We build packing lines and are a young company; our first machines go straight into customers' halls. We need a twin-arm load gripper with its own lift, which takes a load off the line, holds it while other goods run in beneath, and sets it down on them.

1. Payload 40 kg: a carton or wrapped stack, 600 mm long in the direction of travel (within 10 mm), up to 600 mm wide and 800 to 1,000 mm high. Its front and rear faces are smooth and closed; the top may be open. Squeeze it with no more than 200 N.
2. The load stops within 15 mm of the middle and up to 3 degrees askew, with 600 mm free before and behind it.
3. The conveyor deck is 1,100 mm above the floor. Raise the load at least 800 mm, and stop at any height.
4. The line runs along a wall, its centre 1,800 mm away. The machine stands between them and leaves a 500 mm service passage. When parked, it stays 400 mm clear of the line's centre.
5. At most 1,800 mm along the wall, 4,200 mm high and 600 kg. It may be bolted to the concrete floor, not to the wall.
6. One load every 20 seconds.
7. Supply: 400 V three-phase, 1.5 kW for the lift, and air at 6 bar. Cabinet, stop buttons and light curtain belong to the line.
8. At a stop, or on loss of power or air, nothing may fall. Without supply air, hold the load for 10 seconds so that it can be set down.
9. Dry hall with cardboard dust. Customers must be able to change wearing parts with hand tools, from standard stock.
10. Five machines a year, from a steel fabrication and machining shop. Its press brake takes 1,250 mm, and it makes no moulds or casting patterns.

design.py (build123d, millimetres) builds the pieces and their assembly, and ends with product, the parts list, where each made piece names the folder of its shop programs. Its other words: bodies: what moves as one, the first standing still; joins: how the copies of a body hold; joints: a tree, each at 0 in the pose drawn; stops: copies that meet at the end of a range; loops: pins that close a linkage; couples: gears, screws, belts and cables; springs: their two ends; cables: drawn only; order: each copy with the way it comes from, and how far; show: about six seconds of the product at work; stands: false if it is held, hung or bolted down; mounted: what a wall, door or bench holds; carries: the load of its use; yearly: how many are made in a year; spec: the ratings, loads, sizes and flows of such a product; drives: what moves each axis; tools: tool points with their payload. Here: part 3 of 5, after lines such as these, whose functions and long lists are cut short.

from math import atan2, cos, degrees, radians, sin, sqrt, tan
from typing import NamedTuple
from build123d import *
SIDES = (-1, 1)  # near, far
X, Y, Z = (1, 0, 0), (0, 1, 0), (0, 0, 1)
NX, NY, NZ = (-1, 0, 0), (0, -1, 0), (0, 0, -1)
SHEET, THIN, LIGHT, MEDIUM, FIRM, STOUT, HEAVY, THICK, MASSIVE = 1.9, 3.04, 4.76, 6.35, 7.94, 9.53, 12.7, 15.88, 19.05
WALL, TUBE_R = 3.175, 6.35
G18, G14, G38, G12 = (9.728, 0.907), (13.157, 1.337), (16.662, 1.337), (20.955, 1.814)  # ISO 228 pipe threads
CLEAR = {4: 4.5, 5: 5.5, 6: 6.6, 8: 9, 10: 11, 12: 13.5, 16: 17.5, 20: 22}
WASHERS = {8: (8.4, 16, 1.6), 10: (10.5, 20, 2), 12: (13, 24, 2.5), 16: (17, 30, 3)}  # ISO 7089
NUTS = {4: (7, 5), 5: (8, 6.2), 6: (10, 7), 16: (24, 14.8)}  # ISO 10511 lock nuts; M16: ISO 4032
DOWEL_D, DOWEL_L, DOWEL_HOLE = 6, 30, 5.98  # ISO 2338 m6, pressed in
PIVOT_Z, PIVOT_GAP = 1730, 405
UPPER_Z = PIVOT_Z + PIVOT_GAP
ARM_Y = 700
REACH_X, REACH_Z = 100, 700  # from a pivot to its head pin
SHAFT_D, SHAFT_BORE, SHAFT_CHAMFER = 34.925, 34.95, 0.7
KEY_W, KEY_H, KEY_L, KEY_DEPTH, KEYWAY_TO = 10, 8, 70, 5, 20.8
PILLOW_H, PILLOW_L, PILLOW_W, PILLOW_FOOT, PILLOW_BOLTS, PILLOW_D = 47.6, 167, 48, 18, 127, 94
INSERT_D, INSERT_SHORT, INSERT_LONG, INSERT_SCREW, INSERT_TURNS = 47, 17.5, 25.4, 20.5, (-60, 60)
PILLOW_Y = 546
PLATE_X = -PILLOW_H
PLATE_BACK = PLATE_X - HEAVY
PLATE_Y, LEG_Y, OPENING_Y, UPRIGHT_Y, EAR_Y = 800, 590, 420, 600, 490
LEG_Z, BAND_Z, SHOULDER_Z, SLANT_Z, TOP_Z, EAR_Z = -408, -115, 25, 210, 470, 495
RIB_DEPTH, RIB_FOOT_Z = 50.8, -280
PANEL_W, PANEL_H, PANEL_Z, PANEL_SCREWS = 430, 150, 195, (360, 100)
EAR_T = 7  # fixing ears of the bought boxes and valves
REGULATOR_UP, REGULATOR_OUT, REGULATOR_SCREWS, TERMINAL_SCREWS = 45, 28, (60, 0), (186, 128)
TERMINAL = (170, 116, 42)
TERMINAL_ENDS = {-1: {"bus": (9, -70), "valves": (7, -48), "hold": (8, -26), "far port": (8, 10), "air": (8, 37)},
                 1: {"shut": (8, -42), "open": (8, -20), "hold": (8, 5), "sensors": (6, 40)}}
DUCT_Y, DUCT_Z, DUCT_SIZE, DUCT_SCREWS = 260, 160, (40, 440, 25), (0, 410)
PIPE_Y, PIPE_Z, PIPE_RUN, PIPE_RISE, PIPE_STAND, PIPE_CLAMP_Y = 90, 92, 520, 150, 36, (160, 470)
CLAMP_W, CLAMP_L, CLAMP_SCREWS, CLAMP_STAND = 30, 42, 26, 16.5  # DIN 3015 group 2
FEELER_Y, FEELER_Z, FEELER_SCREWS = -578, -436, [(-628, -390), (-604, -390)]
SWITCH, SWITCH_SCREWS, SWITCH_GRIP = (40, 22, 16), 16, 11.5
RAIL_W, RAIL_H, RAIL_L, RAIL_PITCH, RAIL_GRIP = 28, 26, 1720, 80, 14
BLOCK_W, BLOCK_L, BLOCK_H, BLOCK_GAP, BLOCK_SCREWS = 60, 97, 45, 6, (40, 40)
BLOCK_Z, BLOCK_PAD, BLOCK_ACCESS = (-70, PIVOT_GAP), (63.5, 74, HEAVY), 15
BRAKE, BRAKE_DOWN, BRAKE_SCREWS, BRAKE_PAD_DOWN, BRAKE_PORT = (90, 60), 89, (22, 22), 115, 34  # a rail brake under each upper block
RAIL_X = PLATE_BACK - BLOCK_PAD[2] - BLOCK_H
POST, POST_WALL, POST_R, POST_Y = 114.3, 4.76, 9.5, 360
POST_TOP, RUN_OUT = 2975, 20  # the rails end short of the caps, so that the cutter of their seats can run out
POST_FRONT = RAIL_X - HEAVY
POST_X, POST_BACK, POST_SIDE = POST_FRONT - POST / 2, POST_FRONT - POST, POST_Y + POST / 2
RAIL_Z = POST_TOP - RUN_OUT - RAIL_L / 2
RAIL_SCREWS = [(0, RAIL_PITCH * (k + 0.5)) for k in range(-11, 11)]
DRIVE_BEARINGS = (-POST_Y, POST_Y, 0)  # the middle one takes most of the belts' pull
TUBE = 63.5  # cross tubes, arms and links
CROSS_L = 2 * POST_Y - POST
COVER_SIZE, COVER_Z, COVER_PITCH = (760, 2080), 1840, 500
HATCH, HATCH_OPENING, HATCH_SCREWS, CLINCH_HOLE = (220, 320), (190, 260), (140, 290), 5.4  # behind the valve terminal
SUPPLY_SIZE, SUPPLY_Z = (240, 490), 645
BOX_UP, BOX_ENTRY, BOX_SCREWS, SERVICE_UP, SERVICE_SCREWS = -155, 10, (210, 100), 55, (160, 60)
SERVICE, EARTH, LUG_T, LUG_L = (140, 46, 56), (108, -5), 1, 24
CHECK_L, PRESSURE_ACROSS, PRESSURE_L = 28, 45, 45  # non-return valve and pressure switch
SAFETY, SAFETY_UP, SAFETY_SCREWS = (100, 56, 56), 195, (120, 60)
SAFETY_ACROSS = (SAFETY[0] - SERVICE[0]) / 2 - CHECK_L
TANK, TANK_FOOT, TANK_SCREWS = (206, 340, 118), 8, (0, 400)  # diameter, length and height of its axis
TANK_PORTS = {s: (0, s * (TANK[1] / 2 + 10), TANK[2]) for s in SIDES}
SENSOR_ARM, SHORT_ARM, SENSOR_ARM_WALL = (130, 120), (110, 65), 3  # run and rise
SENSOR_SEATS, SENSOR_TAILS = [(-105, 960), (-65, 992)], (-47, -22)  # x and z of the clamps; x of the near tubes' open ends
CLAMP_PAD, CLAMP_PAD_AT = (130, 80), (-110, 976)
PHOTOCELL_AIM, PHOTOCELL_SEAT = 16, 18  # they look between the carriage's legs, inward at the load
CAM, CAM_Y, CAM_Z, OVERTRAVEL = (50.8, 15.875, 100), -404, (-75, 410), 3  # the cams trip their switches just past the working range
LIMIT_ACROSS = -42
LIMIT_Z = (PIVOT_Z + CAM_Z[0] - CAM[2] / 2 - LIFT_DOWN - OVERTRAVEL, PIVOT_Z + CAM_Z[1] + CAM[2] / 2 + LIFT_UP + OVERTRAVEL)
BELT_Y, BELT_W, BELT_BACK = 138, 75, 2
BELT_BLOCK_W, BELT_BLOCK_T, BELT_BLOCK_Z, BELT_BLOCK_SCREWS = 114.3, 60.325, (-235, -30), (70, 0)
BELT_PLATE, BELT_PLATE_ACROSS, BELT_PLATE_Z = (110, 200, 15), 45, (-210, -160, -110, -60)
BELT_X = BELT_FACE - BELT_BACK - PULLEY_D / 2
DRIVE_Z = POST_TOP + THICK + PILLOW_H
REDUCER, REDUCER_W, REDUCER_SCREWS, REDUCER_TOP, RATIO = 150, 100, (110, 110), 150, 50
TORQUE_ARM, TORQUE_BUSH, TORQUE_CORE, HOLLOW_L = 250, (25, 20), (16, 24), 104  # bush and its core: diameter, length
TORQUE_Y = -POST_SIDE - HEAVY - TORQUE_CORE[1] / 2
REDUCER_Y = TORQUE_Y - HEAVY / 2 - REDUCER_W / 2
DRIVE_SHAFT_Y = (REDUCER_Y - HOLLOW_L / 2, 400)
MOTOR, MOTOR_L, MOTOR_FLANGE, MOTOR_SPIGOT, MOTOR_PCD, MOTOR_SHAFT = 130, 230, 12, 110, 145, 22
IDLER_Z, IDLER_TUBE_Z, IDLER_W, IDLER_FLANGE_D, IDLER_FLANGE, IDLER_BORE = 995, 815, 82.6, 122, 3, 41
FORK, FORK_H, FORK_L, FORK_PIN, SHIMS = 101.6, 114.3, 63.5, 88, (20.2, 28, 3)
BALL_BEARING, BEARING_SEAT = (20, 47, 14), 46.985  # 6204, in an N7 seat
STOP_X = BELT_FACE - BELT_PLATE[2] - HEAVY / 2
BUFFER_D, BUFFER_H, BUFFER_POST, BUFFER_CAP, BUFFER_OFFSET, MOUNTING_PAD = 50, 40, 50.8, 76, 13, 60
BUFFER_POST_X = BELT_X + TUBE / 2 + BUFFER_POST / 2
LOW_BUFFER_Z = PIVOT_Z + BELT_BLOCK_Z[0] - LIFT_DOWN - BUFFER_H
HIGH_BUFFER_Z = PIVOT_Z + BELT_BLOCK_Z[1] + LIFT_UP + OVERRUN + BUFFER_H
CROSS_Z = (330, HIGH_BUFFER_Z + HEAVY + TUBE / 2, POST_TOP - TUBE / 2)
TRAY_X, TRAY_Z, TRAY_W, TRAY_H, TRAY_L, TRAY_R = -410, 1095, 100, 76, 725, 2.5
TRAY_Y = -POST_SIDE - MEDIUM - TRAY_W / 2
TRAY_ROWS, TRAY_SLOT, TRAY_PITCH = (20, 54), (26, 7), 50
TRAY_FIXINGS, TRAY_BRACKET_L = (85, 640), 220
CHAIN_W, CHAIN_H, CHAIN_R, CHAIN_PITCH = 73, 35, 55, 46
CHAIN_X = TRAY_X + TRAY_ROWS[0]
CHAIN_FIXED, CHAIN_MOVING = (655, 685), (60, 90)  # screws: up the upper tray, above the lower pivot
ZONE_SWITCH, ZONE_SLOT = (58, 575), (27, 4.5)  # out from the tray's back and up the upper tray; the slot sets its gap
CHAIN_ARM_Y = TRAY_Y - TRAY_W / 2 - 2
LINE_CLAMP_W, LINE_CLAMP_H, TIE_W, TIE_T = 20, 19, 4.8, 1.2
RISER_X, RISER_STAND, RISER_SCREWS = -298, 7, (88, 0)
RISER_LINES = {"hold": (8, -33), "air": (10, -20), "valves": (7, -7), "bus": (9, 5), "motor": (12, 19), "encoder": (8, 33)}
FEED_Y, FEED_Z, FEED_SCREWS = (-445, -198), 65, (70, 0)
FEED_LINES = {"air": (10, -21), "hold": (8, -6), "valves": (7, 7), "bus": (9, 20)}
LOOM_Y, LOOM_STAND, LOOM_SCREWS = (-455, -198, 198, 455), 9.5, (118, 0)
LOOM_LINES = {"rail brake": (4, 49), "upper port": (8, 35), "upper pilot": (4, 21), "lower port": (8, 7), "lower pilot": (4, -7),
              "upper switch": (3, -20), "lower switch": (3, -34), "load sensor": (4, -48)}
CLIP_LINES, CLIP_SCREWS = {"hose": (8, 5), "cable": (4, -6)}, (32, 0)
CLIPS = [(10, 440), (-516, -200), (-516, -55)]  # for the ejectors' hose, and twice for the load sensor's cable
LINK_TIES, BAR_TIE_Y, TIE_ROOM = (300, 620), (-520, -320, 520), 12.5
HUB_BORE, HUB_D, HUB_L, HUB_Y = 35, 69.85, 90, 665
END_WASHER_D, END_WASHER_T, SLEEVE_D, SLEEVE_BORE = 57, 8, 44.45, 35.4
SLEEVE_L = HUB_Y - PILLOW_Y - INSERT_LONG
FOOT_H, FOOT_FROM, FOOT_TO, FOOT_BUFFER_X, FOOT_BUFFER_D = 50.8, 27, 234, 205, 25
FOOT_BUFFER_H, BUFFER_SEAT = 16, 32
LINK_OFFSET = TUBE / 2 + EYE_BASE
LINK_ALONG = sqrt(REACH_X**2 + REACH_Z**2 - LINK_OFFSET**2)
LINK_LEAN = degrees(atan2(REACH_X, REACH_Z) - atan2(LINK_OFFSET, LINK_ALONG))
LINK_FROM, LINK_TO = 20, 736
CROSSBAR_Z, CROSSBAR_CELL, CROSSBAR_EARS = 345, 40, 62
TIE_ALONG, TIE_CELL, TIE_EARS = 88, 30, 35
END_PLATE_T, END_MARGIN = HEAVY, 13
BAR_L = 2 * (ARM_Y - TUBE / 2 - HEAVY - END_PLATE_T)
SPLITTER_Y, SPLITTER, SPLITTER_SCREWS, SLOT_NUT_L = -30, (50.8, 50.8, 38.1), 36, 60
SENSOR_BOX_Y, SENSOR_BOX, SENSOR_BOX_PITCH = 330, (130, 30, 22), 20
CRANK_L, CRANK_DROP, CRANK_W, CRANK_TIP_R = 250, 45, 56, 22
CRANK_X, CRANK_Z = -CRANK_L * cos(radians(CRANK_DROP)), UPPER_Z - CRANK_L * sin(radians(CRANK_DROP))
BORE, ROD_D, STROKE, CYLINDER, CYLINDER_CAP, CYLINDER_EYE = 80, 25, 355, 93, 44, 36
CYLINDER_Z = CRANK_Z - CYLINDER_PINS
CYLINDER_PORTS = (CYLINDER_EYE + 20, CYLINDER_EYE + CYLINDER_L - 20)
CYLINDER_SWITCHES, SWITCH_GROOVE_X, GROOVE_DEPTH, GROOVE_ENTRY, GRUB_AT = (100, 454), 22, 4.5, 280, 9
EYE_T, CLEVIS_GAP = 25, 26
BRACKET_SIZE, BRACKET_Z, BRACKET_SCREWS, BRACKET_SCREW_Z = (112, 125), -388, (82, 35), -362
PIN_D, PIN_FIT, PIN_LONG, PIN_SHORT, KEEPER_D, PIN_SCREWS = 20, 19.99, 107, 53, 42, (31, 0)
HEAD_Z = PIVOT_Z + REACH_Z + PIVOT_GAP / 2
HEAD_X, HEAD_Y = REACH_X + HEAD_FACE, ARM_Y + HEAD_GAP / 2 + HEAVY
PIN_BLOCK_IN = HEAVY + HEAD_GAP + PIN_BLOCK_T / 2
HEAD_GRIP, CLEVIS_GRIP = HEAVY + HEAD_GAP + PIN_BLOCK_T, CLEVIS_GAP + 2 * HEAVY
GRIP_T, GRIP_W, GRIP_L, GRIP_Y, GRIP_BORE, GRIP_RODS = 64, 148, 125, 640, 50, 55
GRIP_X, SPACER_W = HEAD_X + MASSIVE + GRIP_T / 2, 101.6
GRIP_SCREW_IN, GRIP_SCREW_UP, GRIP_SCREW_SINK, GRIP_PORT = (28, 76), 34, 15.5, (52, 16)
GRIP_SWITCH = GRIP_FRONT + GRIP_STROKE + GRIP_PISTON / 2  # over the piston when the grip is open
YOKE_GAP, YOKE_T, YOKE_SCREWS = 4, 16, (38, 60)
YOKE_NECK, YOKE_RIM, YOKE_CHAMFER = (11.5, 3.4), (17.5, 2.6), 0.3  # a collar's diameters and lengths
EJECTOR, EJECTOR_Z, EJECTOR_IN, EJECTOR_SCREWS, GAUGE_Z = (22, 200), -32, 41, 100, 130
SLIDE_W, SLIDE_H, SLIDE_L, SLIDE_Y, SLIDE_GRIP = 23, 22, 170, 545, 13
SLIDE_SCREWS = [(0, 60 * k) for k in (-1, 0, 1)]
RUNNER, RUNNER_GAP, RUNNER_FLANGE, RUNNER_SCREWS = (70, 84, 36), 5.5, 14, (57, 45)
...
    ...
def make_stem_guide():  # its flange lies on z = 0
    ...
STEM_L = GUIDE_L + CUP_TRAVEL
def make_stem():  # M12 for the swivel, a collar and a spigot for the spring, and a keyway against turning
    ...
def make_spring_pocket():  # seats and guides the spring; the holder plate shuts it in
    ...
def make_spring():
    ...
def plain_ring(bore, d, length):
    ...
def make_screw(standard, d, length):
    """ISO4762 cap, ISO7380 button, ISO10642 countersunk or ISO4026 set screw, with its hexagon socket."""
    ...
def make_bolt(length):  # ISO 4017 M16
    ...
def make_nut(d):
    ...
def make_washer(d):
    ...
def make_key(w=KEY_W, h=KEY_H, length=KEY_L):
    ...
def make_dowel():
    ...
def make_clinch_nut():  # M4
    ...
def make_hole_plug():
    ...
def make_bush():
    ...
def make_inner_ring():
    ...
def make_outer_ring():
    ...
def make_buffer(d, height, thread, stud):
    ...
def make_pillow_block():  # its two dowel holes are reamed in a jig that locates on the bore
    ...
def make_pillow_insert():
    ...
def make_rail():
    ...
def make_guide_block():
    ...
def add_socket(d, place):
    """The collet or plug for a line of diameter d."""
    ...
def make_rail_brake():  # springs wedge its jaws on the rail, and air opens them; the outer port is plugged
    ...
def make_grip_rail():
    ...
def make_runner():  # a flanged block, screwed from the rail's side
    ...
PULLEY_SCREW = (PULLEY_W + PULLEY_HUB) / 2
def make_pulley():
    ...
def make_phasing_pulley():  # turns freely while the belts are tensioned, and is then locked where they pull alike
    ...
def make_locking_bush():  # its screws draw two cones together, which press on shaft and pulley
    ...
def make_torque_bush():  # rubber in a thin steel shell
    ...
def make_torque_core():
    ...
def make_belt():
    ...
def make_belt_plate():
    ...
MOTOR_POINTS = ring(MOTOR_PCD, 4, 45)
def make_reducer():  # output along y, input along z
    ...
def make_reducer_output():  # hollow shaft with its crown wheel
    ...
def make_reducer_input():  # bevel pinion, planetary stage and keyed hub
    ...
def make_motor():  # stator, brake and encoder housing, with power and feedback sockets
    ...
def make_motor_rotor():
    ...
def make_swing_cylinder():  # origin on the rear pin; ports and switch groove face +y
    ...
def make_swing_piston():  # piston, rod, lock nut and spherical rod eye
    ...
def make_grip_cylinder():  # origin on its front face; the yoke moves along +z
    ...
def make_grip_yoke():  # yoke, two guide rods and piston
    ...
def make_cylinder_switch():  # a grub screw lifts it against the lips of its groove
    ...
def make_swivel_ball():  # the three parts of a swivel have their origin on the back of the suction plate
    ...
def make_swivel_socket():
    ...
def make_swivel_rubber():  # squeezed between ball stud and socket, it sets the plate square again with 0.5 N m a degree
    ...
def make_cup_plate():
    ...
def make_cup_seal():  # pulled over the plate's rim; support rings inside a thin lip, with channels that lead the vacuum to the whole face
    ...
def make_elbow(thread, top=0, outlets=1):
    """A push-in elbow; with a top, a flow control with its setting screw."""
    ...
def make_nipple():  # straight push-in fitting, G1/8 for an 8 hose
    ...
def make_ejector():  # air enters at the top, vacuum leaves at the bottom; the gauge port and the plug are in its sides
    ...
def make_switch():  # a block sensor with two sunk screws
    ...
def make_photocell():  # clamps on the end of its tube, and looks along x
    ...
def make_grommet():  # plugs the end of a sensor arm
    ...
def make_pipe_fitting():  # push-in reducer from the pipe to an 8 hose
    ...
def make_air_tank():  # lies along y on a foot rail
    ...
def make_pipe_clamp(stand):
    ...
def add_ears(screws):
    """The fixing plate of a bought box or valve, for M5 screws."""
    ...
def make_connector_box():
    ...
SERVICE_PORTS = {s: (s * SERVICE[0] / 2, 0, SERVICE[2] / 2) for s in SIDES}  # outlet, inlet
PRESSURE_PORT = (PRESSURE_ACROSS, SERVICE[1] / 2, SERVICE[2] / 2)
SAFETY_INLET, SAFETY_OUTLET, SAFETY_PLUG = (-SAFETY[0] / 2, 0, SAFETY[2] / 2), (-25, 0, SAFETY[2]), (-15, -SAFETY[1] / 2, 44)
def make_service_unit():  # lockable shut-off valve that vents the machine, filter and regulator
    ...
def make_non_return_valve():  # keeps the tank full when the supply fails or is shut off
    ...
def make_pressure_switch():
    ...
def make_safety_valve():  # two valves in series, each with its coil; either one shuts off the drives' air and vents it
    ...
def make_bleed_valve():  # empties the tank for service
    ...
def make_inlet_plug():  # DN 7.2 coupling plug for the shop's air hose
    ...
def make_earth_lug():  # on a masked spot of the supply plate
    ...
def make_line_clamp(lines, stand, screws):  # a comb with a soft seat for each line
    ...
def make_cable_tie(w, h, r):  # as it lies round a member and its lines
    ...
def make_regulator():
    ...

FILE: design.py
def make_valve_terminal():  # bus node with inputs and outputs, six valve places, and a gallery of its own for the ejectors' air
    (w, h, t), level = TERMINAL, HEAVY + LOOM_STAND
    with BuildPart() as terminal:
        Box(w, h, t - 12, align=STANDING)
        with Locations(*[(x, 0) for x in range(-30, 80, 21)]):
            Box(19, h - 8, t, align=STANDING)
        with Locations((-64, 0)):
            Box(42, h, t, align=STANDING)
        add_ears(TERMINAL_SCREWS)
        for s in SIDES:
            for d, up in LOOM_LINES.values():
                add_socket(d, at(s * w / 2, up, level, up=(s, 0, 0)))
            for d, y in TERMINAL_ENDS[s].values():
                add_socket(d, at(-y, s * h / 2, level, up=(0, s, 0)))
    return terminal.part


def make_duct():
    w, length, h = DUCT_SIZE
    with BuildPart() as duct:
        extrude(Plane.XZ * Pos(0, h / 2) * tube_section(w, h, 2, 2.5), length / 2, both=True)
        with Locations(*[(0, y, 15) for y in range(-180, 181, 30)]):
            Box(w, 12, 14, mode=Mode.SUBTRACT)
        drill(through("drilled", CLEAR[5], grid(DUCT_SCREWS), 2), through("drilled", 11, grid(DUCT_SCREWS), h)._replace(depth=2))
    return duct.part


SENSOR_SOCKETS = [at(SENSOR_BOX_PITCH * (k - 2.5), SENSOR_BOX[1] / 2, SENSOR_BOX[2] / 2, up=Y) for k in range(6)]
TRUNK_SOCKET = at(-SENSOR_BOX[0] / 2, 0, SENSOR_BOX[2] / 2, up=NX)


def make_sensor_box():
    with BuildPart() as box:
        Box(*SENSOR_BOX, align=STANDING)
        fillet(box.edges().filter_by(Axis.Z), 6)
        for socket in SENSOR_SOCKETS:
            add_socket(4, socket)
        add_socket(6, TRUNK_SOCKET)
        with Locations(*grid((SPLITTER_SCREWS, 0))):
            Hole(CLEAR[4] / 2)
    return box.part


SLOT_LIP = 4.3 * TIE_CELL / 40


def make_slot_nut():  # for slot 6; its top lies under the lips
    with BuildPart() as nut:
        extrude(Plane.YZ * outline(both_sides([(3.2, -5.2), (7.2, -1.4), (7.2, 0)])), SLOT_NUT_L / 2, both=True)
        drill(Holes("tapped", 4, [(x, y, 0) for x, y in grid((SPLITTER_SCREWS, 0))], NZ, 5.2))
    return nut.part


CHAIN_FIXED_Z = [TRAY_Z + TRAY_L + z for z in CHAIN_FIXED]
CHAIN_MOVING_Z = [PIVOT_Z + z for z in CHAIN_MOVING]
CHAIN_TOP, CHAIN_END_SCREWS = 15, (0, CHAIN_FIXED[0] - CHAIN_FIXED[1])
FIXED_RUN, MOVING_RUN = (18 * CHAIN_PITCH, TRAY_W / 2 - SHEET), (7 * CHAIN_PITCH, TRAY_Y - CHAIN_ARM_Y)  # length, and how far the end bracket reaches


def make_chain_run(length, reach):
    """A part of the cable chain that stays straight, hanging from the upper screw of its end bracket."""
    with BuildPart() as run:
        with BuildSketch(Plane.XZ.offset(-CHAIN_TOP)):
            Rectangle(CHAIN_H, CHAIN_W)
            Rectangle(CHAIN_H - 10, CHAIN_W - 16, mode=Mode.SUBTRACT)
        extrude(amount=length + CHAIN_TOP)
        with Locations(*[(0, -y) for y in range(3 * CHAIN_PITCH // 2, length, CHAIN_PITCH)]):
            Box(CHAIN_H, 24, CHAIN_W - 16, mode=Mode.SUBTRACT)
            with Locations((0, 0, CHAIN_W / 2), (0, 0, -CHAIN_W / 2)):
                Box(CHAIN_H, 3, 5, mode=Mode.SUBTRACT)
        with Locations((0, sum(CHAIN_END_SCREWS) / 2, reach)):
            Box(24, 56, reach - CHAIN_W / 2 + 1, align=HANGING)
        drill(Holes("tapped", 6, [(0, y, reach) for y in CHAIN_END_SCREWS], NZ, 18))
    return run.part


# ---- Places
def on_plate(y=0, z=0, out=0):
    """On the carriage plate's front face."""
    return at(PLATE_X + out, y, PIVOT_Z + z, up=X, right=Y)


def behind_plate(y=0, z=0, out=0):
    """Facing the wall, so far behind the carriage plate's front face."""
    return at(PLATE_X - out, y, PIVOT_Z + z, up=NX, right=NY)


def outward(s, x, y, z):
    """Pointing away from the middle plane, on side s."""
    return at(x, s * y, z, up=(0, s, 0))


def inward(s, x, y, z):
    """Pointing to the middle plane, on side s, and upright."""
    return at(x, s * y, z, up=(0, -s, 0), right=(s, 0, 0))


def facing_near(x, y, z):
    return at(x, y, z, up=NY)


def on_link(y, along=0, forward=0):
    """Along an upper link, which leans a little."""
    return Pos(0, y, UPPER_Z) * Rot(0, LINK_LEAN, 0) * Pos(forward, 0, along)


def spread(place, points, up=0):
    return [place * Pos(x, y, up) for x, y in points]


def clevis_plates(s):
    """The y of the far faces of two plates round a cylinder's eye."""
    return s * ARM_Y - CLEVIS_GAP / 2, s * ARM_Y + CLEVIS_GAP / 2 + HEAVY


FLIP = Rot(180, 0, 0)
PIVOTS = [(s, z) for z in (PIVOT_Z, UPPER_Z) for s in SIDES]
PILLOWS = [outward(s, 0, PILLOW_Y, z) for s, z in PIVOTS] + [at(BELT_X, y, DRIVE_Z, up=NY if y < 0 else Y, right=Z) for y in DRIVE_BEARINGS]
PILLOW_FEET = [place * at(PILLOW_FOOT - PILLOW_H, y, 0, up=X) for place in PILLOWS for _, y in grid((0, PILLOW_BOLTS))]
INSERT_SEATS = [p * Rot(0, 0, turn) * at(SHAFT_D / 2 + 8, 0, INSERT_SCREW, up=X) for p in PILLOWS for turn in INSERT_TURNS]
PULLEYS = [at(BELT_X, s * BELT_Y, DRIVE_Z, up=Y) for s in SIDES]
RAILS = [at(RAIL_X, s * POST_Y, RAIL_Z, up=X) for s in SIDES]
BRAKES = [at(RAIL_X, s * POST_Y, PIVOT_Z + BLOCK_Z[1] - BRAKE_DOWN, up=X) for s in SIDES]
REDUCER_AT, MOTOR_AT = Pos(BELT_X, REDUCER_Y, DRIVE_Z), Pos(BELT_X, REDUCER_Y, DRIVE_Z + REDUCER_TOP)
TORQUE_AT, SHAFT_END = facing_near(BELT_X, TORQUE_Y, DRIVE_Z - TORQUE_ARM), facing_near(BELT_X, DRIVE_SHAFT_Y[0], DRIVE_Z)
SHAFT_ENDS = [*[outward(s, 0, HUB_Y + HUB_L, z) for s, z in PIVOTS], SHAFT_END]
HATCH_AT = at(POST_BACK - SHEET, 0, COVER_Z + HATCH_UP, up=NX, right=NY)
FORK_Z, IDLER_SEATS = IDLER_Z - FORK_PIN, (IDLER_TUBE_Z - TUBE / 2 - END_WASHER_T, IDLER_TUBE_Z + TUBE / 2)
IDLER_BEARINGS = [facing_near(BELT_X, s * BELT_Y + y, IDLER_Z) for s in SIDES for y in (BALL_BEARING[2] - IDLER_W / 2, IDLER_W / 2)]
IDLER_SHIMS = [outward(s, BELT_X, BELT_Y + y, IDLER_Z) for s in SIDES for y in (IDLER_W / 2, -IDLER_W / 2 - SHIMS[2])]
SUPPLY_AT = facing_near(POST_X, -POST_SIDE - MEDIUM, SUPPLY_Z)
SERVICE_AT, EARTH_AT = SUPPLY_AT * Pos(0, SERVICE_UP), SUPPLY_AT * Pos(*EARTH)
CHECK_AT, PRESSURE_AT = SERVICE_AT * at(*SERVICE_PORTS[-1], up=NX, right=Y), SERVICE_AT * at(*PRESSURE_PORT, up=Y)
SUPPLY_ELBOW, SAFETY_AT = CHECK_AT * Pos(0, 0, CHECK_L), SUPPLY_AT * Pos(SAFETY_ACROSS, SAFETY_UP)
SAFETY_ELBOWS = [SAFETY_AT * at(*SAFETY_INLET, up=NX, right=NY), SAFETY_AT * at(*SAFETY_OUTLET, right=Y)]
TRAY_FIXING_Z = [TRAY_Z + k * TRAY_L + z for k in (0, 1) for z in TRAY_FIXINGS]
TRAY_SCREWS = [(TRAY_X + x, z) for z in TRAY_FIXING_Z for x in TRAY_ROWS]
RISER_CLAMPS = [at(RISER_X, -POST_SIDE, z, up=Y) for z in TRAY_FIXING_Z]
LOOM_CLAMPS = [at(PLATE_BACK, y, PIVOT_Z + PANEL_Z, up=NX, right=Z) for y in LOOM_Y]
FEED_CLAMPS = [at(PLATE_BACK, y, PIVOT_Z + FEED_Z, up=NX, right=Z) for y in FEED_Y]
LINE_SCREWS = [*[p for c in RISER_CLAMPS for p in spread(c, grid(RISER_SCREWS), LINE_CLAMP_H)],
               *[behind_plate(y, z, HEAVY + LINE_CLAMP_H) for y, z in LINE_POINTS]]
ZONE_AT = facing_near(TRAY_X + ZONE_SWITCH[0], TRAY_Y - TRAY_W / 2, TRAY_Z + TRAY_L + ZONE_SWITCH[1])
LIMITS = [at(POST_FRONT, LIMIT_ACROSS - POST_Y, z, up=X, right=Z) for z in LIMIT_Z]
SENSOR_Y = POST_SIDE + FIRM + CLAMP_STAND
# Side, the clamp's x and z, x of the open end, and run and rise; the near tubes run toward the wall, the far one away from it
SENSOR_ARMS = [(-1, SENSOR_SEATS[0], SENSOR_TAILS[0], SENSOR_ARM), (1, SENSOR_SEATS[0], SENSOR_TAILS[0] - SENSOR_ARM[0], SENSOR_ARM),
               (-1, SENSOR_SEATS[1], SENSOR_TAILS[1], SHORT_ARM)]
ARM_CLAMPS = [outward(s, x, POST_SIDE + FIRM, z) for s, (x, z), _, _ in SENSOR_ARMS]
ARM_TAILS = [at(tail, s * SENSOR_Y, z, up=(0, -s, 0), right=(s, 0, 0)) for s, (_, z), tail, _ in SENSOR_ARMS]
PHOTOCELLS = [Pos(tail + s * length, s * SENSOR_Y, z + rise - PHOTOCELL_SEAT) * Rot(0, 0, -s * PHOTOCELL_AIM)
              for s, (_, z), tail, (length, rise) in SENSOR_ARMS]
FEELER_AT = on_plate(out=-HEAVY - LIGHT) * FEELER_SEAT
TANK_AT = Pos(BELT_X, 0, CROSS_Z[0] + TUBE / 2 + HEAVY)
TANK_ELBOW = TANK_AT * at(*TANK_PORTS[-1], up=NY, right=Z)
PIPE_AT = on_plate(PIPE_Y, PIPE_Z, PIPE_STAND)
PIPE_ENDS = [PIPE_AT * at(up=NX), PIPE_AT * at(PIPE_RUN, PIPE_RISE, 0, up=Y)]
REGULATOR_AT, TERMINAL_AT = on_plate(0, PANEL_Z + REGULATOR_UP, STOUT), behind_plate(0, PANEL_Z)
CYLINDERS = [at(CRANK_X, s * ARM_Y, CYLINDER_Z, right=(-s, 0, 0)) for s in SIDES]
BUFFER_SEATS = [at(FOOT_BUFFER_X, s * ARM_Y, PIVOT_Z - FOOT_H / 2, up=NZ) for s in SIDES]
EYES = [Pos(REACH_X, s * ARM_Y, PIVOT_Z + REACH_Z) for s in SIDES] + [on_link(s * ARM_Y, LINK_ALONG, LINK_OFFSET) * Rot(0, 90, 0) for s in SIDES]
CROSSBAR_ENDS = [outward(s, REACH_X, BAR_L / 2, PIVOT_Z + CROSSBAR_Z) for s in SIDES]
TIE_ENDS = [on_link(0, TIE_ALONG) * outward(s, 0, BAR_L / 2, 0) for s in SIDES]
CORE_SEATS = [p for ends, cores in ((CROSSBAR_ENDS, CROSSBAR_CORES), (TIE_ENDS, TIE_CORES)) for end in ends
              for p in spread(end, [(0, y) for y in cores], END_PLATE_T)]
PAD_SEATS = [p for ends, ears in ((CROSSBAR_ENDS, CROSSBAR_EARS), (TIE_ENDS, TIE_EARS)) for end in ends
             for p in spread(end * FLIP, grid((0, 2 * ears)))]
SPLITTER_AT, SENSOR_BOX_AT = (on_link(y, TIE_ALONG, TIE_CELL / 2) * at(up=X) for y in (SPLITTER_Y, SENSOR_BOX_Y))
NIPPLES = [SPLITTER_AT * at(*point, up=way) for point, way in SPLITTER_PORTS]
HEAD_PINS = [outward(s, REACH_X, HEAD_Y, HEAD_Z + k * PIVOT_GAP / 2) for s in SIDES for k in SIDES]
IDLER_PINS = [outward(s, BELT_X, BELT_Y + FORK / 2, IDLER_Z) for s in SIDES]
CLEVIS_PINS = [at(CRANK_X, s * (ARM_Y + CLEVIS_GRIP / 2), z, up=(0, s, 0), right=way)
               for z, way in ((CYLINDER_Z, X), (CRANK_Z, (CRANK_X, 0, CRANK_Z - UPPER_Z))) for s in SIDES]
SWING_SWITCHES = [c * at(SWITCH_GROOVE_X, (CYLINDER - 3) / 2, z, up=Y) for c in CYLINDERS for z in CYLINDER_SWITCHES]
GRIPS = [at(GRIP_X, s * GRIP_Y, HEAD_Z, up=(0, -s, 0)) for s in SIDES]
GRIP_SWITCHES = [g * at(GRIP_T / 2, 0, -GRIP_SWITCH, up=X) for g in GRIPS]
EJECTORS = [at(HEAD_X - EJECTOR_IN, s * HEAD_Y, HEAD_Z, up=(0, s, 0), right=(-s, 0, 0)) for s in SIDES]
GAUGES = [place * Pos(0, GAUGE_Z) * Rot(0, 0, 90) for place in EJECTORS]
SLIDES = [at(SLIDE_X, s * SLIDE_Y, HEAD_Z, up=X, right=(0, 0, -s)) for s in SIDES]
RUNNERS = [slide * Pos(0, BEAM_Y - SLIDE_Y) for slide in SLIDES]
YOKE_SEATS = [p for g in GRIPS for p in spread(g, grid(YOKE_SCREWS), YOKE_GAP + YOKE_T)]
BEAMS = [at(GRIP_X, s * BEAM_Y, HEAD_Z, right=(-s, 0, 0)) for s in SIDES]
CUPS = [(s, HEAD_Z + z) for s in SIDES for z in CUP_Z]
HOLDER_SEATS = [place for s, z in CUPS for place in spread(inward(s, GRIP_X, HOLDER_Y + WALL, z), HOLDER_BOLTS)]
REGULATOR_ELBOWS = [REGULATOR_AT * at(s * 22, 0, REGULATOR_OUT + 8, up=(s, 0, 0), right=NY) for s in SIDES]
FLOW_CONTROLS = [c * at(0, CYLINDER / 2, z, up=Y, right=Z) for c in CYLINDERS for z in CYLINDER_PORTS]
GRIP_ELBOWS = [at(GRIP_X + GRIP_T / 2, s * (GRIP_Y + GRIP_PORT[1]), HEAD_Z + k * GRIP_PORT[0], up=X, right=(0, s * (k < 0) / 2, 1)) for s in SIDES
               for k in SIDES]
EJECTOR_ELBOWS = [at(HEAD_X - EJECTOR_IN, s * (HEAD_Y + EJECTOR[0] / 2), HEAD_Z + EJECTOR_Z + EJECTOR[1] / 2, right=(0, -s, 0)) for s in SIDES]
TWIN_ELBOWS = [at(HEAD_X - EJECTOR_IN, s * (HEAD_Y + EJECTOR[0] / 2), HEAD_Z + EJECTOR_Z - EJECTOR[1] / 2, up=NZ) for s in SIDES]
CUP_ELBOWS = [at(GRIP_X, s * (CUP_Y - CUP_HUB + 4), z - CUP_PORT, up=(0, s, 0), right=NZ) for s, z in CUPS]
GUIDES = [inward(s, GRIP_X, FRAME_Y, z) for s, z in CUPS]
STEMS, CUP_SEATS = ([inward(s, GRIP_X, y, z) for s, z in CUPS] for y in (STEM_Y, CUP_Y))
ON_SWITCH = (grid((SWITCH_SCREWS, 0)), SWITCH_GRIP)


def placed(piece, places):
    return [place * piece for place in places]


if __name__ == "__main__":
    cap_screw, button_screw, sunk_screw, set_screw = (lambda d, length, s=s: make_screw(s, d, length)
                                                      for s in ("ISO4762", "ISO7380", "ISO10642", "ISO4026"))
    assembly = Compound(children=[
        *placed(make_foot_plate(), [Pos(POST_X, s * POST_Y, 0) for s in SIDES]),  # Foot plate
        *placed(make_post(), [Pos(POST_X, s * POST_Y, MASSIVE) for s in SIDES]),  # Post
        *placed(make_gusset(), [at(POST_X + k * POST / 2, s * POST_Y + k * STOUT / 2, MASSIVE, up=(0, -k, 0), right=(k, 0, 0)) for s in SIDES for k in SIDES]),  # Gusset

        *placed(make_post_cap(), [Pos(BELT_X, y, POST_TOP) for y in DRIVE_BEARINGS]),  # Post cap
        *placed(make_cross_tube(), [facing_near(BELT_X, CROSS_L / 2, z) for z in CROSS_Z]),  # Cross tube
        facing_near(BELT_X, CROSS_L / 2, IDLER_TUBE_Z) * make_idler_tube(),  # Idler tube-1
        Pos(BUFFER_POST_X, 0, IDLER_TUBE_Z - TUBE / 2) * make_buffer_post(),  # Buffer post-1
        Pos(BUFFER_POST_X, 0, LOW_BUFFER_Z - HEAVY) * make_buffer_cap(),  # Buffer cap-1
        *placed(make_mounting_pad(), [Pos(STOP_X, 0, HIGH_BUFFER_Z), *spread(TANK_AT, grid(TANK_SCREWS), -HEAVY), facing_near(BELT_X, -POST_SIDE, DRIVE_Z - TORQUE_ARM)]),  # Mounting pad
        *placed(make_rail_strip(), [rail * Pos(0, 0, -HEAVY) for rail in RAILS]),  # Rail strip
        SUPPLY_AT * Pos(0, 0, -MEDIUM) * make_supply_plate(),  # Supply plate-1
        *placed(make_tray_bracket(), [facing_near(TRAY_X, -POST_SIDE, z) for z in TRAY_FIXING_Z]),  # Tray bracket
        *placed(make_clamp_pad(), [facing_near(CLAMP_PAD_AT[0], y, CLAMP_PAD_AT[1]) for y in (-POST_SIDE, POST_SIDE + FIRM)]),  # Clamp pad
        *placed(make_buffer(BUFFER_D, BUFFER_H, 10, 10), [Pos(BUFFER_POST_X - BUFFER_OFFSET, 0, LOW_BUFFER_Z), at(STOP_X, 0, HIGH_BUFFER_Z, up=NZ)]),  # Lift buffer
        *placed(make_rail(), RAILS),  # Rail
        *placed(cap_screw(8, 25), [p for rail in RAILS for p in spread(rail, RAIL_SCREWS, RAIL_GRIP)]),  # Rail screw
        at(POST_BACK - SHEET, 0, COVER_Z, up=X) * make_back_cover(),  # Back cover-1
        *placed(button_screw(4, 8), spread(at(POST_BACK, 0, COVER_Z, up=NX, right=NY), COVER_SCREWS, SHEET)),  # Cover screw
        *placed(make_clinch_nut(), spread(HATCH_AT * FLIP, grid(HATCH_SCREWS), SHEET)),  # Hatch nut
        HATCH_AT * make_hatch(),  # Hatch-1
        *placed(button_screw(4, 8), spread(HATCH_AT, grid(HATCH_SCREWS), SHEET)),  # Hatch screw
        SUPPLY_AT * Pos(0, BOX_UP) * make_connector_box(),  # Connector box-1
        SERVICE_AT * make_service_unit(),  # Service unit-1
        SERVICE_AT * at(*SERVICE_PORTS[1], up=X) * make_inlet_plug(),  # Inlet plug-1
        PRESSURE_AT * make_pressure_switch(),  # Pressure switch-1
        CHECK_AT * make_non_return_valve(),  # Non return valve-1
        SUPPLY_ELBOW * make_elbow(G38, outlets=3),  # Supply elbow-1
        SAFETY_AT * make_safety_valve(),  # Safety valve-1
        *placed(make_elbow(G38), SAFETY_ELBOWS),  # Safety elbow
        EARTH_AT * make_earth_lug(),  # Earth lug-1
        EARTH_AT * Pos(0, 0, LUG_T) * cap_screw(6, 8),  # Earth screw-1
        *placed(make_line_clamp(RISER_LINES, RISER_STAND, RISER_SCREWS), RISER_CLAMPS),  # Riser clamp
        *placed(make_line_clamp(LOOM_LINES, LOOM_STAND, LOOM_SCREWS), LOOM_CLAMPS),  # Loom clamp
        *placed(make_line_clamp(FEED_LINES, LOOM_STAND, FEED_SCREWS), FEED_CLAMPS),  # Feed clamp
        *placed(make_line_clamp(CLIP_LINES, LOOM_STAND, CLIP_SCREWS), [behind_plate(y, z, HEAVY) for y, z in CLIPS]),  # Small clamp
        *placed(cap_screw(5, 25), LINE_SCREWS),  # Line clamp screw
        *placed(cap_screw(5, 12), spread(SUPPLY_AT, SUPPLY_SCREWS, EAR_T)),  # Supply screw
        TANK_AT * make_air_tank(),  # Air tank-1
        TANK_ELBOW * make_elbow(G14),  # Tank elbow-1
        TANK_AT * at(*TANK_PORTS[1], up=Y, right=NX) * make_bleed_valve(),  # Bleed valve-1
        *placed(cap_screw(10, 20), spread(TANK_AT, grid(TANK_SCREWS), TANK_FOOT)),  # Tank screw
        *placed(make_chain_tray(), [at(TRAY_X, TRAY_Y, TRAY_Z + k * TRAY_L, up=X) for k in (0, 1)]),  # Chain tray
        *placed(button_screw(6, 16), [at(x, -POST_SIDE, z, up=Y) for x, z in TRAY_SCREWS]),  # Tray screw
        *placed(make_nut(6), [facing_near(x, -POST_SIDE - MEDIUM - SHEET, z) for x, z in TRAY_SCREWS]),  # Tray nut
        facing_near(CHAIN_X, TRAY_Y, CHAIN_FIXED_Z[1]) * make_chain_run(*FIXED_RUN),  # Chain fixed run-1
        facing_near(CHAIN_X + 2 * CHAIN_R, TRAY_Y, CHAIN_MOVING_Z[1]) * make_chain_run(*MOVING_RUN),  # Chain moving run-1
        *placed(button_screw(6, 16), [facing_near(CHAIN_X, TRAY_Y - TRAY_W / 2, z) for z in CHAIN_FIXED_Z]),  # Chain screw
        *placed(cap_screw(6, 25), [facing_near(CHAIN_X + 2 * CHAIN_R, CHAIN_ARM_Y - STOUT, z) for z in CHAIN_MOVING_Z]),  # Tow screw
        *placed(make_switch(), LIMITS),  # Limit switch
        ZONE_AT * make_switch(),  # Zone switch-1
        *placed(cap_screw(4, 16), [p for place in LIMITS for p in spread(place, *ON_SWITCH)]),  # Limit screw
        *placed(cap_screw(4, 20), spread(ZONE_AT, *ON_SWITCH)),  # Zone screw
        *placed(make_nut(4), spread(ZONE_AT * FLIP, ON_SWITCH[0], SHEET)),  # Zone nut
        *placed(make_pipe_clamp(CLAMP_STAND), ARM_CLAMPS),  # Arm clamp
        *placed(cap_screw(6, 40), [p for clamp in ARM_CLAMPS for p in spread(clamp, grid((0, CLAMP_SCREWS)), 2 * CLAMP_STAND)]),  # Arm clamp screw
        *placed(make_sensor_arm(), ARM_TAILS[:2]),  # Sensor arm
        ARM_TAILS[2] * make_short_sensor_arm(),  # Short sensor arm-1
        *placed(make_grommet(), [tail * at(up=NX) for tail in ARM_TAILS]),  # Grommet
        *placed(make_photocell(), PHOTOCELLS),  # Photocell

        at(BELT_X, 0, DRIVE_Z, up=X, right=NZ) * make_drive_shaft(),  # Drive shaft-1
        *placed(make_key(), [at(BELT_X + SHAFT_D / 2 - KEY_DEPTH, y, DRIVE_Z, up=X, right=NZ) for y in DRIVE_KEYS]),  # Drive key
        PULLEYS[0] * make_pulley(),  # Pulley-1
        PULLEYS[0] * at(-SHAFT_D / 2 - 12, 0, PULLEY_SCREW, up=NX) * set_screw(8, 12),  # Pulley screw-1
        PULLEYS[1] * make_phasing_pulley(),  # Phasing pulley-1
        PULLEYS[1] * make_locking_bush(),  # Locking bush-1
        facing_near(BELT_X, -POST_Y - INSERT_LONG, DRIVE_Z) * make_drive_sleeve(),  # Drive sleeve-1
        *placed(make_pillow_block(), PILLOWS),  # Pillow block
        *placed(make_pillow_insert(), PILLOWS),  # Pillow insert
        *placed(set_screw(8, 8), INSERT_SEATS),  # Insert screw
        *placed(make_washer(12), PILLOW_FEET),  # Pillow washer
        *placed(cap_screw(12, 35), [p * Pos(0, 0, WASHERS[12][2]) for p in PILLOW_FEET]),  # Pillow screw
        *placed(make_dowel(), spread(on_plate(), DOWEL_POINTS, PILLOW_FOOT - DOWEL_L)),  # Pillow dowel
        REDUCER_AT * make_reducer(),  # Reducer-1
        REDUCER_AT * at(up=NY) * make_reducer_output(),  # Reducer output-1
        REDUCER_AT * make_reducer_input(),  # Reducer input-1
        *placed(cap_screw(10, 110), spread(REDUCER_AT * at(up=NY), grid(REDUCER_SCREWS), REDUCER_W / 2)),  # Reducer screw
        TORQUE_AT * Pos(0, TORQUE_ARM, -HEAVY / 2) * make_torque_arm(),  # Torque arm-1
        TORQUE_AT * Pos(0, 0, -TORQUE_BUSH[1] / 2) * make_torque_bush(),  # Torque bush-1
        TORQUE_AT * Pos(0, 0, -TORQUE_CORE[1] / 2) * make_torque_core(),  # Torque core-1
        TORQUE_AT * Pos(0, 0, TORQUE_CORE[1] / 2) * make_washer(10),  # Torque washer-1
        TORQUE_AT * Pos(0, 0, TORQUE_CORE[1] / 2 + WASHERS[10][2]) * cap_screw(10, 35),  # Torque screw-1
        MOTOR_AT * make_motor(),  # Motor-1
        MOTOR_AT * make_motor_rotor(),  # Motor rotor-1
        *placed(cap_screw(8, 25), spread(MOTOR_AT, MOTOR_POINTS, MOTOR_FLANGE)),  # Motor screw
        *placed(make_belt(), [facing_near(BELT_X, s * BELT_Y, (DRIVE_Z + IDLER_Z) / 2) for s in SIDES]),  # Belt
        *placed(make_idler_fork(), [at(BELT_X, s * BELT_Y, FORK_Z, right=(s, 0, 0)) for s in SIDES]),  # Idler fork
        *placed(make_bolt(180), [Pos(BELT_X, s * BELT_Y, FORK_Z + MEDIUM + END_WASHER_T) for s in SIDES]),  # Tension bolt
        *placed(make_nut(16), [Pos(BELT_X, s * BELT_Y, z) for s in SIDES for z in (FORK_Z - NUTS[16][1], IDLER_SEATS[1] + END_WASHER_T, IDLER_SEATS[0] - NUTS[16][1])]),  # Tension nut
        *placed(make_idler_roller(), [facing_near(BELT_X, s * BELT_Y + IDLER_W / 2, IDLER_Z) for s in SIDES]),  # Idler roller
        *placed(make_outer_ring(), IDLER_BEARINGS),  # Outer ring
        *placed(make_inner_ring(), IDLER_BEARINGS),  # Inner ring
        *placed(plain_ring(*SHIMS), IDLER_SHIMS),  # Idler shim

        *placed(make_guide_block(), [at(RAIL_X, s * POST_Y, PIVOT_Z + z, up=X) for s in SIDES for z in BLOCK_Z]),  # Guide block
        *placed(make_rail_brake(), BRAKES),  # Rail brake
        on_plate(out=-HEAVY) * make_carriage_plate(),  # Carriage plate-1
        *placed(make_block_pad(), [behind_plate(s * POST_Y, BLOCK_Z[0], HEAVY) for s in SIDES]),  # Block pad
        *placed(make_brake_pad(), [behind_plate(s * POST_Y, BLOCK_Z[1], HEAVY) for s in SIDES]),  # Brake pad
        *placed(make_leg_rib(), [Pos(PLATE_BACK - RIB_DEPTH / 2, s * (PLATE_Y - HEAVY / 2), PIVOT_Z + LEG_Z) for s in SIDES]),  # Leg rib
        *placed(make_upright_rib(), [Pos(PLATE_BACK - RIB_DEPTH / 2, s * (UPRIGHT_Y - HEAVY / 2), PIVOT_Z + RIB_FOOT_Z) for s in SIDES]),  # Upright rib
        *placed(make_limit_cam(), [Pos(PLATE_BACK - CAM[0] / 2, CAM_Y, PIVOT_Z + z) for z in CAM_Z]),  # Limit cam
        facing_near(0, CHAIN_ARM_Y, PIVOT_Z) * make_chain_arm(),  # Chain arm-1
        *placed(cap_screw(8, 20), spread(on_plate(), BLOCK_POINTS, -HEAVY)),  # Block screw
        *placed(cap_screw(8, 20), [p for brake in BRAKES for p in spread(brake, grid(BRAKE_SCREWS), BLOCK_H + BLOCK_PAD[2])]),  # Brake screw
        *placed(make_belt_block(), [on_plate(s * BELT_Y, 0, -HEAVY - BELT_BLOCK_T) for s in SIDES]),  # Belt block
        *placed(sunk_screw(10, 30), spread(on_plate(), BELT_BLOCK_POINTS)),  # Belt block screw
        *placed(make_belt_plate(), [on_plate(s * BELT_Y, 0, -HEAVY - BELT_BLOCK_T) for s in SIDES]),  # Belt plate
        *placed(cap_screw(8, 30), [behind_plate(s * BELT_Y + y, z, HEAVY + BELT_BLOCK_T + BELT_PLATE[2]) for s in SIDES for y, z in BELT_PLATE_POINTS[2:]]),  # Belt plate screw
        at(STOP_X - HEAVY / 2, 0, PIVOT_Z, up=X) * make_stop_plate(),  # Stop plate-1
        *placed(cap_screw(8, 40), [at(STOP_X - HEAVY / 2, y, PIVOT_Z + z, up=NX) for y, z in STOP_POINTS]),  # Stop screw
        on_plate(0, PANEL_Z) * make_valve_panel(),  # Valve panel-1
        *placed(cap_screw(6, 20), spread(on_plate(), PANEL_POINTS, STOUT)),  # Panel screw
        REGULATOR_AT * make_regulator(),  # Regulator-1
        *placed(make_elbow(G14), REGULATOR_ELBOWS),  # Regulator elbow
        TERMINAL_AT * make_valve_terminal(),  # Valve terminal-1
        *placed(cap_screw(5, 16), spread(REGULATOR_AT, grid(REGULATOR_SCREWS), EAR_T) + spread(TERMINAL_AT, grid(TERMINAL_SCREWS), EAR_T)),  # Valve screw
        on_plate(DUCT_Y, DUCT_Z) * make_duct(),  # Duct-1
        *placed(button_screw(5, 10), spread(on_plate(), DUCT_POINTS, 2)),  # Duct screw
        PIPE_AT * make_air_pipe(),  # Air pipe-1
        *placed(make_pipe_fitting(), PIPE_ENDS),  # Pipe fitting
        *placed(make_pipe_clamp(PIPE_STAND), [on_plate(y, PIPE_Z) for y in PIPE_CLAMP_Y]),  # Pipe clamp
        *placed(cap_screw(6, 60), spread(on_plate(), PIPE_CLAMP_POINTS, PIPE_STAND + CLAMP_STAND)),  # Pipe clamp screw
        on_plate(out=-HEAVY - LIGHT) * make_sensor_bracket(),  # Sensor bracket-1
        *placed(cap_screw(6, 16), [behind_plate(y, z, HEAVY + LIGHT) for y, z in FEELER_SCREWS]),  # Sensor bracket screw
        FEELER_AT * make_switch(),  # Load sensor-1
        *placed(cap_screw(4, 16), spread(FEELER_AT, *ON_SWITCH)),  # Load sensor screw
        *placed(make_bracket_base(), [on_plate(s * ARM_Y, BRACKET_Z, -HEAVY - THICK) for s in SIDES]),  # Bracket base
        *placed(make_bracket_cheek(), [facing_near(CRANK_X, y, CYLINDER_Z) for s in SIDES for y in clevis_plates(s)]),  # Bracket cheek
        *placed(button_screw(10, 25), spread(on_plate(), BRACKET_POINTS)),  # Bracket screw
        *placed(make_swing_cylinder(), CYLINDERS),  # Swing cylinder
        *placed(make_swing_piston(), CYLINDERS),  # Swing piston
        *placed(make_elbow(G38, top=6, outlets=2), FLOW_CONTROLS),  # Flow control
        *placed(make_cylinder_switch(), SWING_SWITCHES + GRIP_SWITCHES),  # Cylinder switch
        *placed(set_screw(3, 8), [p * Pos(0, GRUB_AT, 8 - GROOVE_DEPTH) for p in SWING_SWITCHES + GRIP_SWITCHES]),  # Switch screw

        *placed(make_pivot_shaft(), [at(0, 0, z, up=X, right=NZ) for z in (PIVOT_Z, UPPER_Z)]),  # Pivot shaft
        *placed(make_key(), [at(SHAFT_D / 2 - KEY_DEPTH, y, z, up=X, right=NZ) for z in (PIVOT_Z, UPPER_Z) for y in PIVOT_KEYS]),  # Hub key
        *placed(make_sleeve(), [outward(s, 0, HUB_Y - SLEEVE_L, z) for s, z in PIVOTS]),  # Sleeve
        *placed(make_hub(), [outward(s, 0, HUB_Y, z) for s, z in PIVOTS]),  # Hub
        *placed(make_end_washer(), [*SHAFT_ENDS[:4], *[Pos(BELT_X, s * BELT_Y, z) for s in SIDES for z in (*IDLER_SEATS, FORK_Z + MEDIUM)], SHAFT_END]),  # End washer
        *placed(make_washer(16), [end * Pos(0, 0, END_WASHER_T) for end in SHAFT_ENDS]),  # Hub washer
        *placed(make_bolt(35), [end * Pos(0, 0, END_WASHER_T + WASHERS[16][2]) for end in SHAFT_ENDS]),  # Hub bolt
        *placed(make_arm_foot(), [facing_near(0, s * ARM_Y, PIVOT_Z) for s in SIDES]),  # Arm foot
        *placed(make_foot_cap(), [at(FOOT_TO, s * ARM_Y, PIVOT_Z, up=X, right=Z) for s in SIDES]),  # Foot cap
        *placed(make_buffer_seat(), BUFFER_SEATS),  # Buffer seat
        *placed(make_buffer(FOOT_BUFFER_D, FOOT_BUFFER_H, 6, 18), [seat * Pos(0, 0, MEDIUM) for seat in BUFFER_SEATS]),  # Swing buffer
        *placed(make_arm_tube(), [Pos(REACH_X, s * ARM_Y, PIVOT_Z + FOOT_H / 2) for s in SIDES]),  # Arm tube
        *placed(make_link_tube(), [on_link(s * ARM_Y) * at(up=NY, right=Z) for s in SIDES]),  # Link tube
        *placed(make_link_cap(), [on_link(s * ARM_Y, LINK_TO) for s in SIDES]),  # Link cap
        *placed(make_eye_block(), EYES),  # Eye block
        *placed(make_bush(), [eye * at(0, k * TUBE / 2, 0, up=(0, k, 0)) for eye in EYES for k in SIDES]),  # Bush
        *placed(make_crank(), [facing_near(0, y, UPPER_Z) * Rot(0, 0, 180 + CRANK_DROP) for s in SIDES for y in clevis_plates(s)]),  # Crank
        *placed(make_arm_pad(), [end * Pos(0, 0, END_PLATE_T) for end in CROSSBAR_ENDS]),  # Arm pad
        *placed(make_link_pad(), [end * Pos(0, 0, END_PLATE_T) for end in TIE_ENDS]),  # Link pad
        CROSSBAR_ENDS[0] * FLIP * make_crossbar(),  # Crossbar-1
        TIE_ENDS[0] * FLIP * make_tie_bar(),  # Tie bar-1
        *placed(make_crossbar_plate(), CROSSBAR_ENDS),  # Crossbar plate
        *placed(make_tie_plate(), TIE_ENDS),  # Tie plate
        *placed(sunk_screw(8, 30), CORE_SEATS),  # Core screw
        *placed(make_washer(8), PAD_SEATS),  # Pad washer
        *placed(cap_screw(8, 25), [seat * Pos(0, 0, WASHERS[8][2]) for seat in PAD_SEATS]),  # Pad screw
        *placed(make_slot_nut(), [place * Pos(0, 0, -SLOT_LIP) for place in (SPLITTER_AT, SENSOR_BOX_AT)]),  # Slot nut
        SPLITTER_AT * make_splitter(),  # Splitter-1
        *placed(cap_screw(4, 45), spread(SPLITTER_AT, grid((SPLITTER_SCREWS, 0)), SPLITTER[2])),  # Splitter screw
        *placed(make_nipple(), NIPPLES),  # Splitter fitting
        SENSOR_BOX_AT * make_sensor_box(),  # Sensor box-1
        *placed(cap_screw(4, 30), spread(SENSOR_BOX_AT, grid((SPLITTER_SCREWS, 0)), SENSOR_BOX[2])),  # Box screw
        *placed(make_cable_tie(TUBE, TUBE + TIE_ROOM, TUBE_R), [on_link(s * (ARM_Y - TIE_ROOM / 2), LINK_TIES[0]) for s in SIDES]),  # Lower tie
        *placed(make_cable_tie(TUBE + TIE_ROOM, TUBE + TIE_ROOM, TUBE_R), [on_link(s * (ARM_Y - TIE_ROOM / 2), LINK_TIES[1], -TIE_ROOM / 2) for s in SIDES]),  # Upper tie
        *placed(make_cable_tie(TIE_CELL, TIE_CELL + 1.5 * TIE_ROOM, 1.5), [on_link(y, TIE_ALONG + 0.75 * TIE_ROOM) * at(up=Y) for y in BAR_TIE_Y]),  # Bar tie
        *placed(make_long_pin(), HEAD_PINS + IDLER_PINS),  # Long pin
        *placed(make_short_pin(), CLEVIS_PINS),  # Short pin
        *placed(make_keeper_plate(), HEAD_PINS + CLEVIS_PINS + IDLER_PINS),  # Keeper plate
        *placed(cap_screw(8, 20), [pin * Pos(0, 0, LIGHT) for pin in HEAD_PINS + CLEVIS_PINS + IDLER_PINS]),  # Keeper screw
        *placed(button_screw(5, 16), [p for pin in HEAD_PINS + CLEVIS_PINS for p in spread(pin, grid(PIN_SCREWS), LIGHT)]),  # Pin screw
        *placed(button_screw(5, 10), [p for pin in IDLER_PINS for p in spread(pin, grid(PIN_SCREWS), LIGHT)]),  # Idler screw

        *placed(make_head_angle(), [at(HEAD_X, s * HEAD_Y, HEAD_Z, up=(0, 0, s), right=NX) for s in SIDES]),  # Head angle

        *placed(make_pin_block(), [at(REACH_X, s * (HEAD_Y - PIN_BLOCK_IN), HEAD_Z + k * PIVOT_GAP / 2, up=(0, 0, k)) for s in SIDES for k in SIDES]),  # Pin block
        *placed(cap_screw(12, 30), [at(HEAD_X, s * (HEAD_Y - PIN_BLOCK_IN), HEAD_Z + z, up=X) for s in SIDES for z in HEAD_SCREW_Z]),  # Head screw
        *placed(make_dowel(), [at(HEAD_X, s * y, HEAD_Z + z, up=NX) for s in SIDES for y, z in HEAD_DOWELS]),  # Head dowel
        *placed(make_rail_carrier(), SLIDES),  # Rail carrier
        *placed(make_grip_rail(), SLIDES),  # Grip rail
        *placed(cap_screw(6, 25), [p for place in SLIDES for p in spread(place, SLIDE_SCREWS, SLIDE_GRIP)]),  # Grip rail screw
        *placed(make_grip_spacer(), [at(HEAD_X, s * (GRIP_Y + sum(GRIP_SCREW_IN) / 2), HEAD_Z, up=X) for s in SIDES]),  # Grip spacer
        *placed(make_grip_cylinder(), GRIPS),  # Grip cylinder
        *placed(make_grip_yoke(), GRIPS),  # Grip yoke
        *placed(cap_screw(8, 100), [g * at(GRIP_T / 2 - GRIP_SCREW_SINK, z, -d, up=X) for g in GRIPS for d, z in GRIP_POINTS]),  # Grip screw
        *placed(make_elbow(G14, top=6), GRIP_ELBOWS),  # Grip elbow
        *placed(make_ejector(), EJECTORS),  # Ejector
        *placed(cap_screw(4, 30), [p for e in EJECTORS for p in spread(e, grid((0, EJECTOR_SCREWS)), EJECTOR[0])]),  # Ejector screw
        *placed(make_elbow(G14), EJECTOR_ELBOWS),  # Ejector elbow
        *placed(make_elbow(G14, outlets=2), TWIN_ELBOWS),  # Twin elbow
        *placed(make_switch(), GAUGES),  # Vacuum switch
        *placed(cap_screw(4, 20), [p for g in GAUGES for p in spread(g, *ON_SWITCH)]),  # Vacuum switch screw
        *placed(make_beam(), BEAMS),  # Beam
        *placed(make_beam_cap(), [b * Pos(0, 0, z) for b in BEAMS for z in (BEAM_Z[0] - THIN, BEAM_Z[1])]),  # Beam cap
        *placed(make_runner_pad(), [runner * Pos(0, 0, RUNNER[2] + RUNNER_PAD[2]) * FLIP for runner in RUNNERS]),  # Runner pad
        *placed(make_runner(), RUNNERS),  # Runner
        *placed(cap_screw(6, 25), [p * FLIP for runner in RUNNERS for p in spread(runner, grid(RUNNER_SCREWS), RUNNER[2] - RUNNER_FLANGE)]),  # Runner screw
        *placed(make_yoke_collar(), YOKE_SEATS),  # Yoke collar
        *placed(cap_screw(8, 20), [seat * Pos(0, 0, YOKE_NECK[1] + YOKE_RIM[1]) for seat in YOKE_SEATS]),  # Yoke screw
        *placed(make_holder_plate(), [inward(s, GRIP_X, HOLDER_Y, z) for s, z in CUPS]),  # Holder plate
        *placed(make_holder_frame(), [inward(s, GRIP_X, FRAME_BACK, z) for s, z in CUPS]),  # Holder frame
        *placed(cap_screw(6, 12), [p * FLIP for p in HOLDER_SEATS]),  # Holder screw
        *placed(make_hole_plug(), [p * FLIP * Pos(0, 0, BEAM - WALL) for p in HOLDER_SEATS]),  # Hole plug
        *placed(make_spring_pocket(), [inward(s, GRIP_X, POCKET_Y, z) for s, z in CUPS]),  # Spring pocket
        *placed(make_spring(), [inward(s, GRIP_X, SPRING_Y, z) for s, z in CUPS]),  # Spring
        *placed(make_stem_guide(), GUIDES),  # Stem guide
        *placed(sunk_screw(5, 20), [p for g in GUIDES for p in spread(g, GUIDE_POINTS, GUIDE_FLANGE)]),  # Guide screw
        *placed(make_nut(5), [p * FLIP for g in GUIDES for p in spread(g, GUIDE_POINTS, -WALL)]),  # Guide nut
        *placed(make_stem(), STEMS),  # Stem
        *placed(make_key(STEM_KEY_W, STEM_KEY_W, STEM_KEY_L), [stem * at(STEM_D / 2 - STEM_KEY_DEPTH, 0, -STEM_L / 2, up=X) for stem in STEMS]),  # Stem key
        *placed(make_swivel_ball(), CUP_SEATS),  # Swivel ball
        *placed(make_swivel_rubber(), CUP_SEATS),  # Swivel rubber
        *placed(make_swivel_socket(), CUP_SEATS),  # Swivel socket
        *placed(make_cup_plate(), CUP_SEATS),  # Cup plate
        *placed(make_cup_seal(), CUP_SEATS),  # Cup seal
        *placed(make_elbow(G14), CUP_ELBOWS),  # Cup elbow
    ])


# ---- The product
def copies(name, *numbers):
    return [f"{name}-{n}" for n in numbers]


def first(name, count):
    return copies(name, *range(1, count + 1))
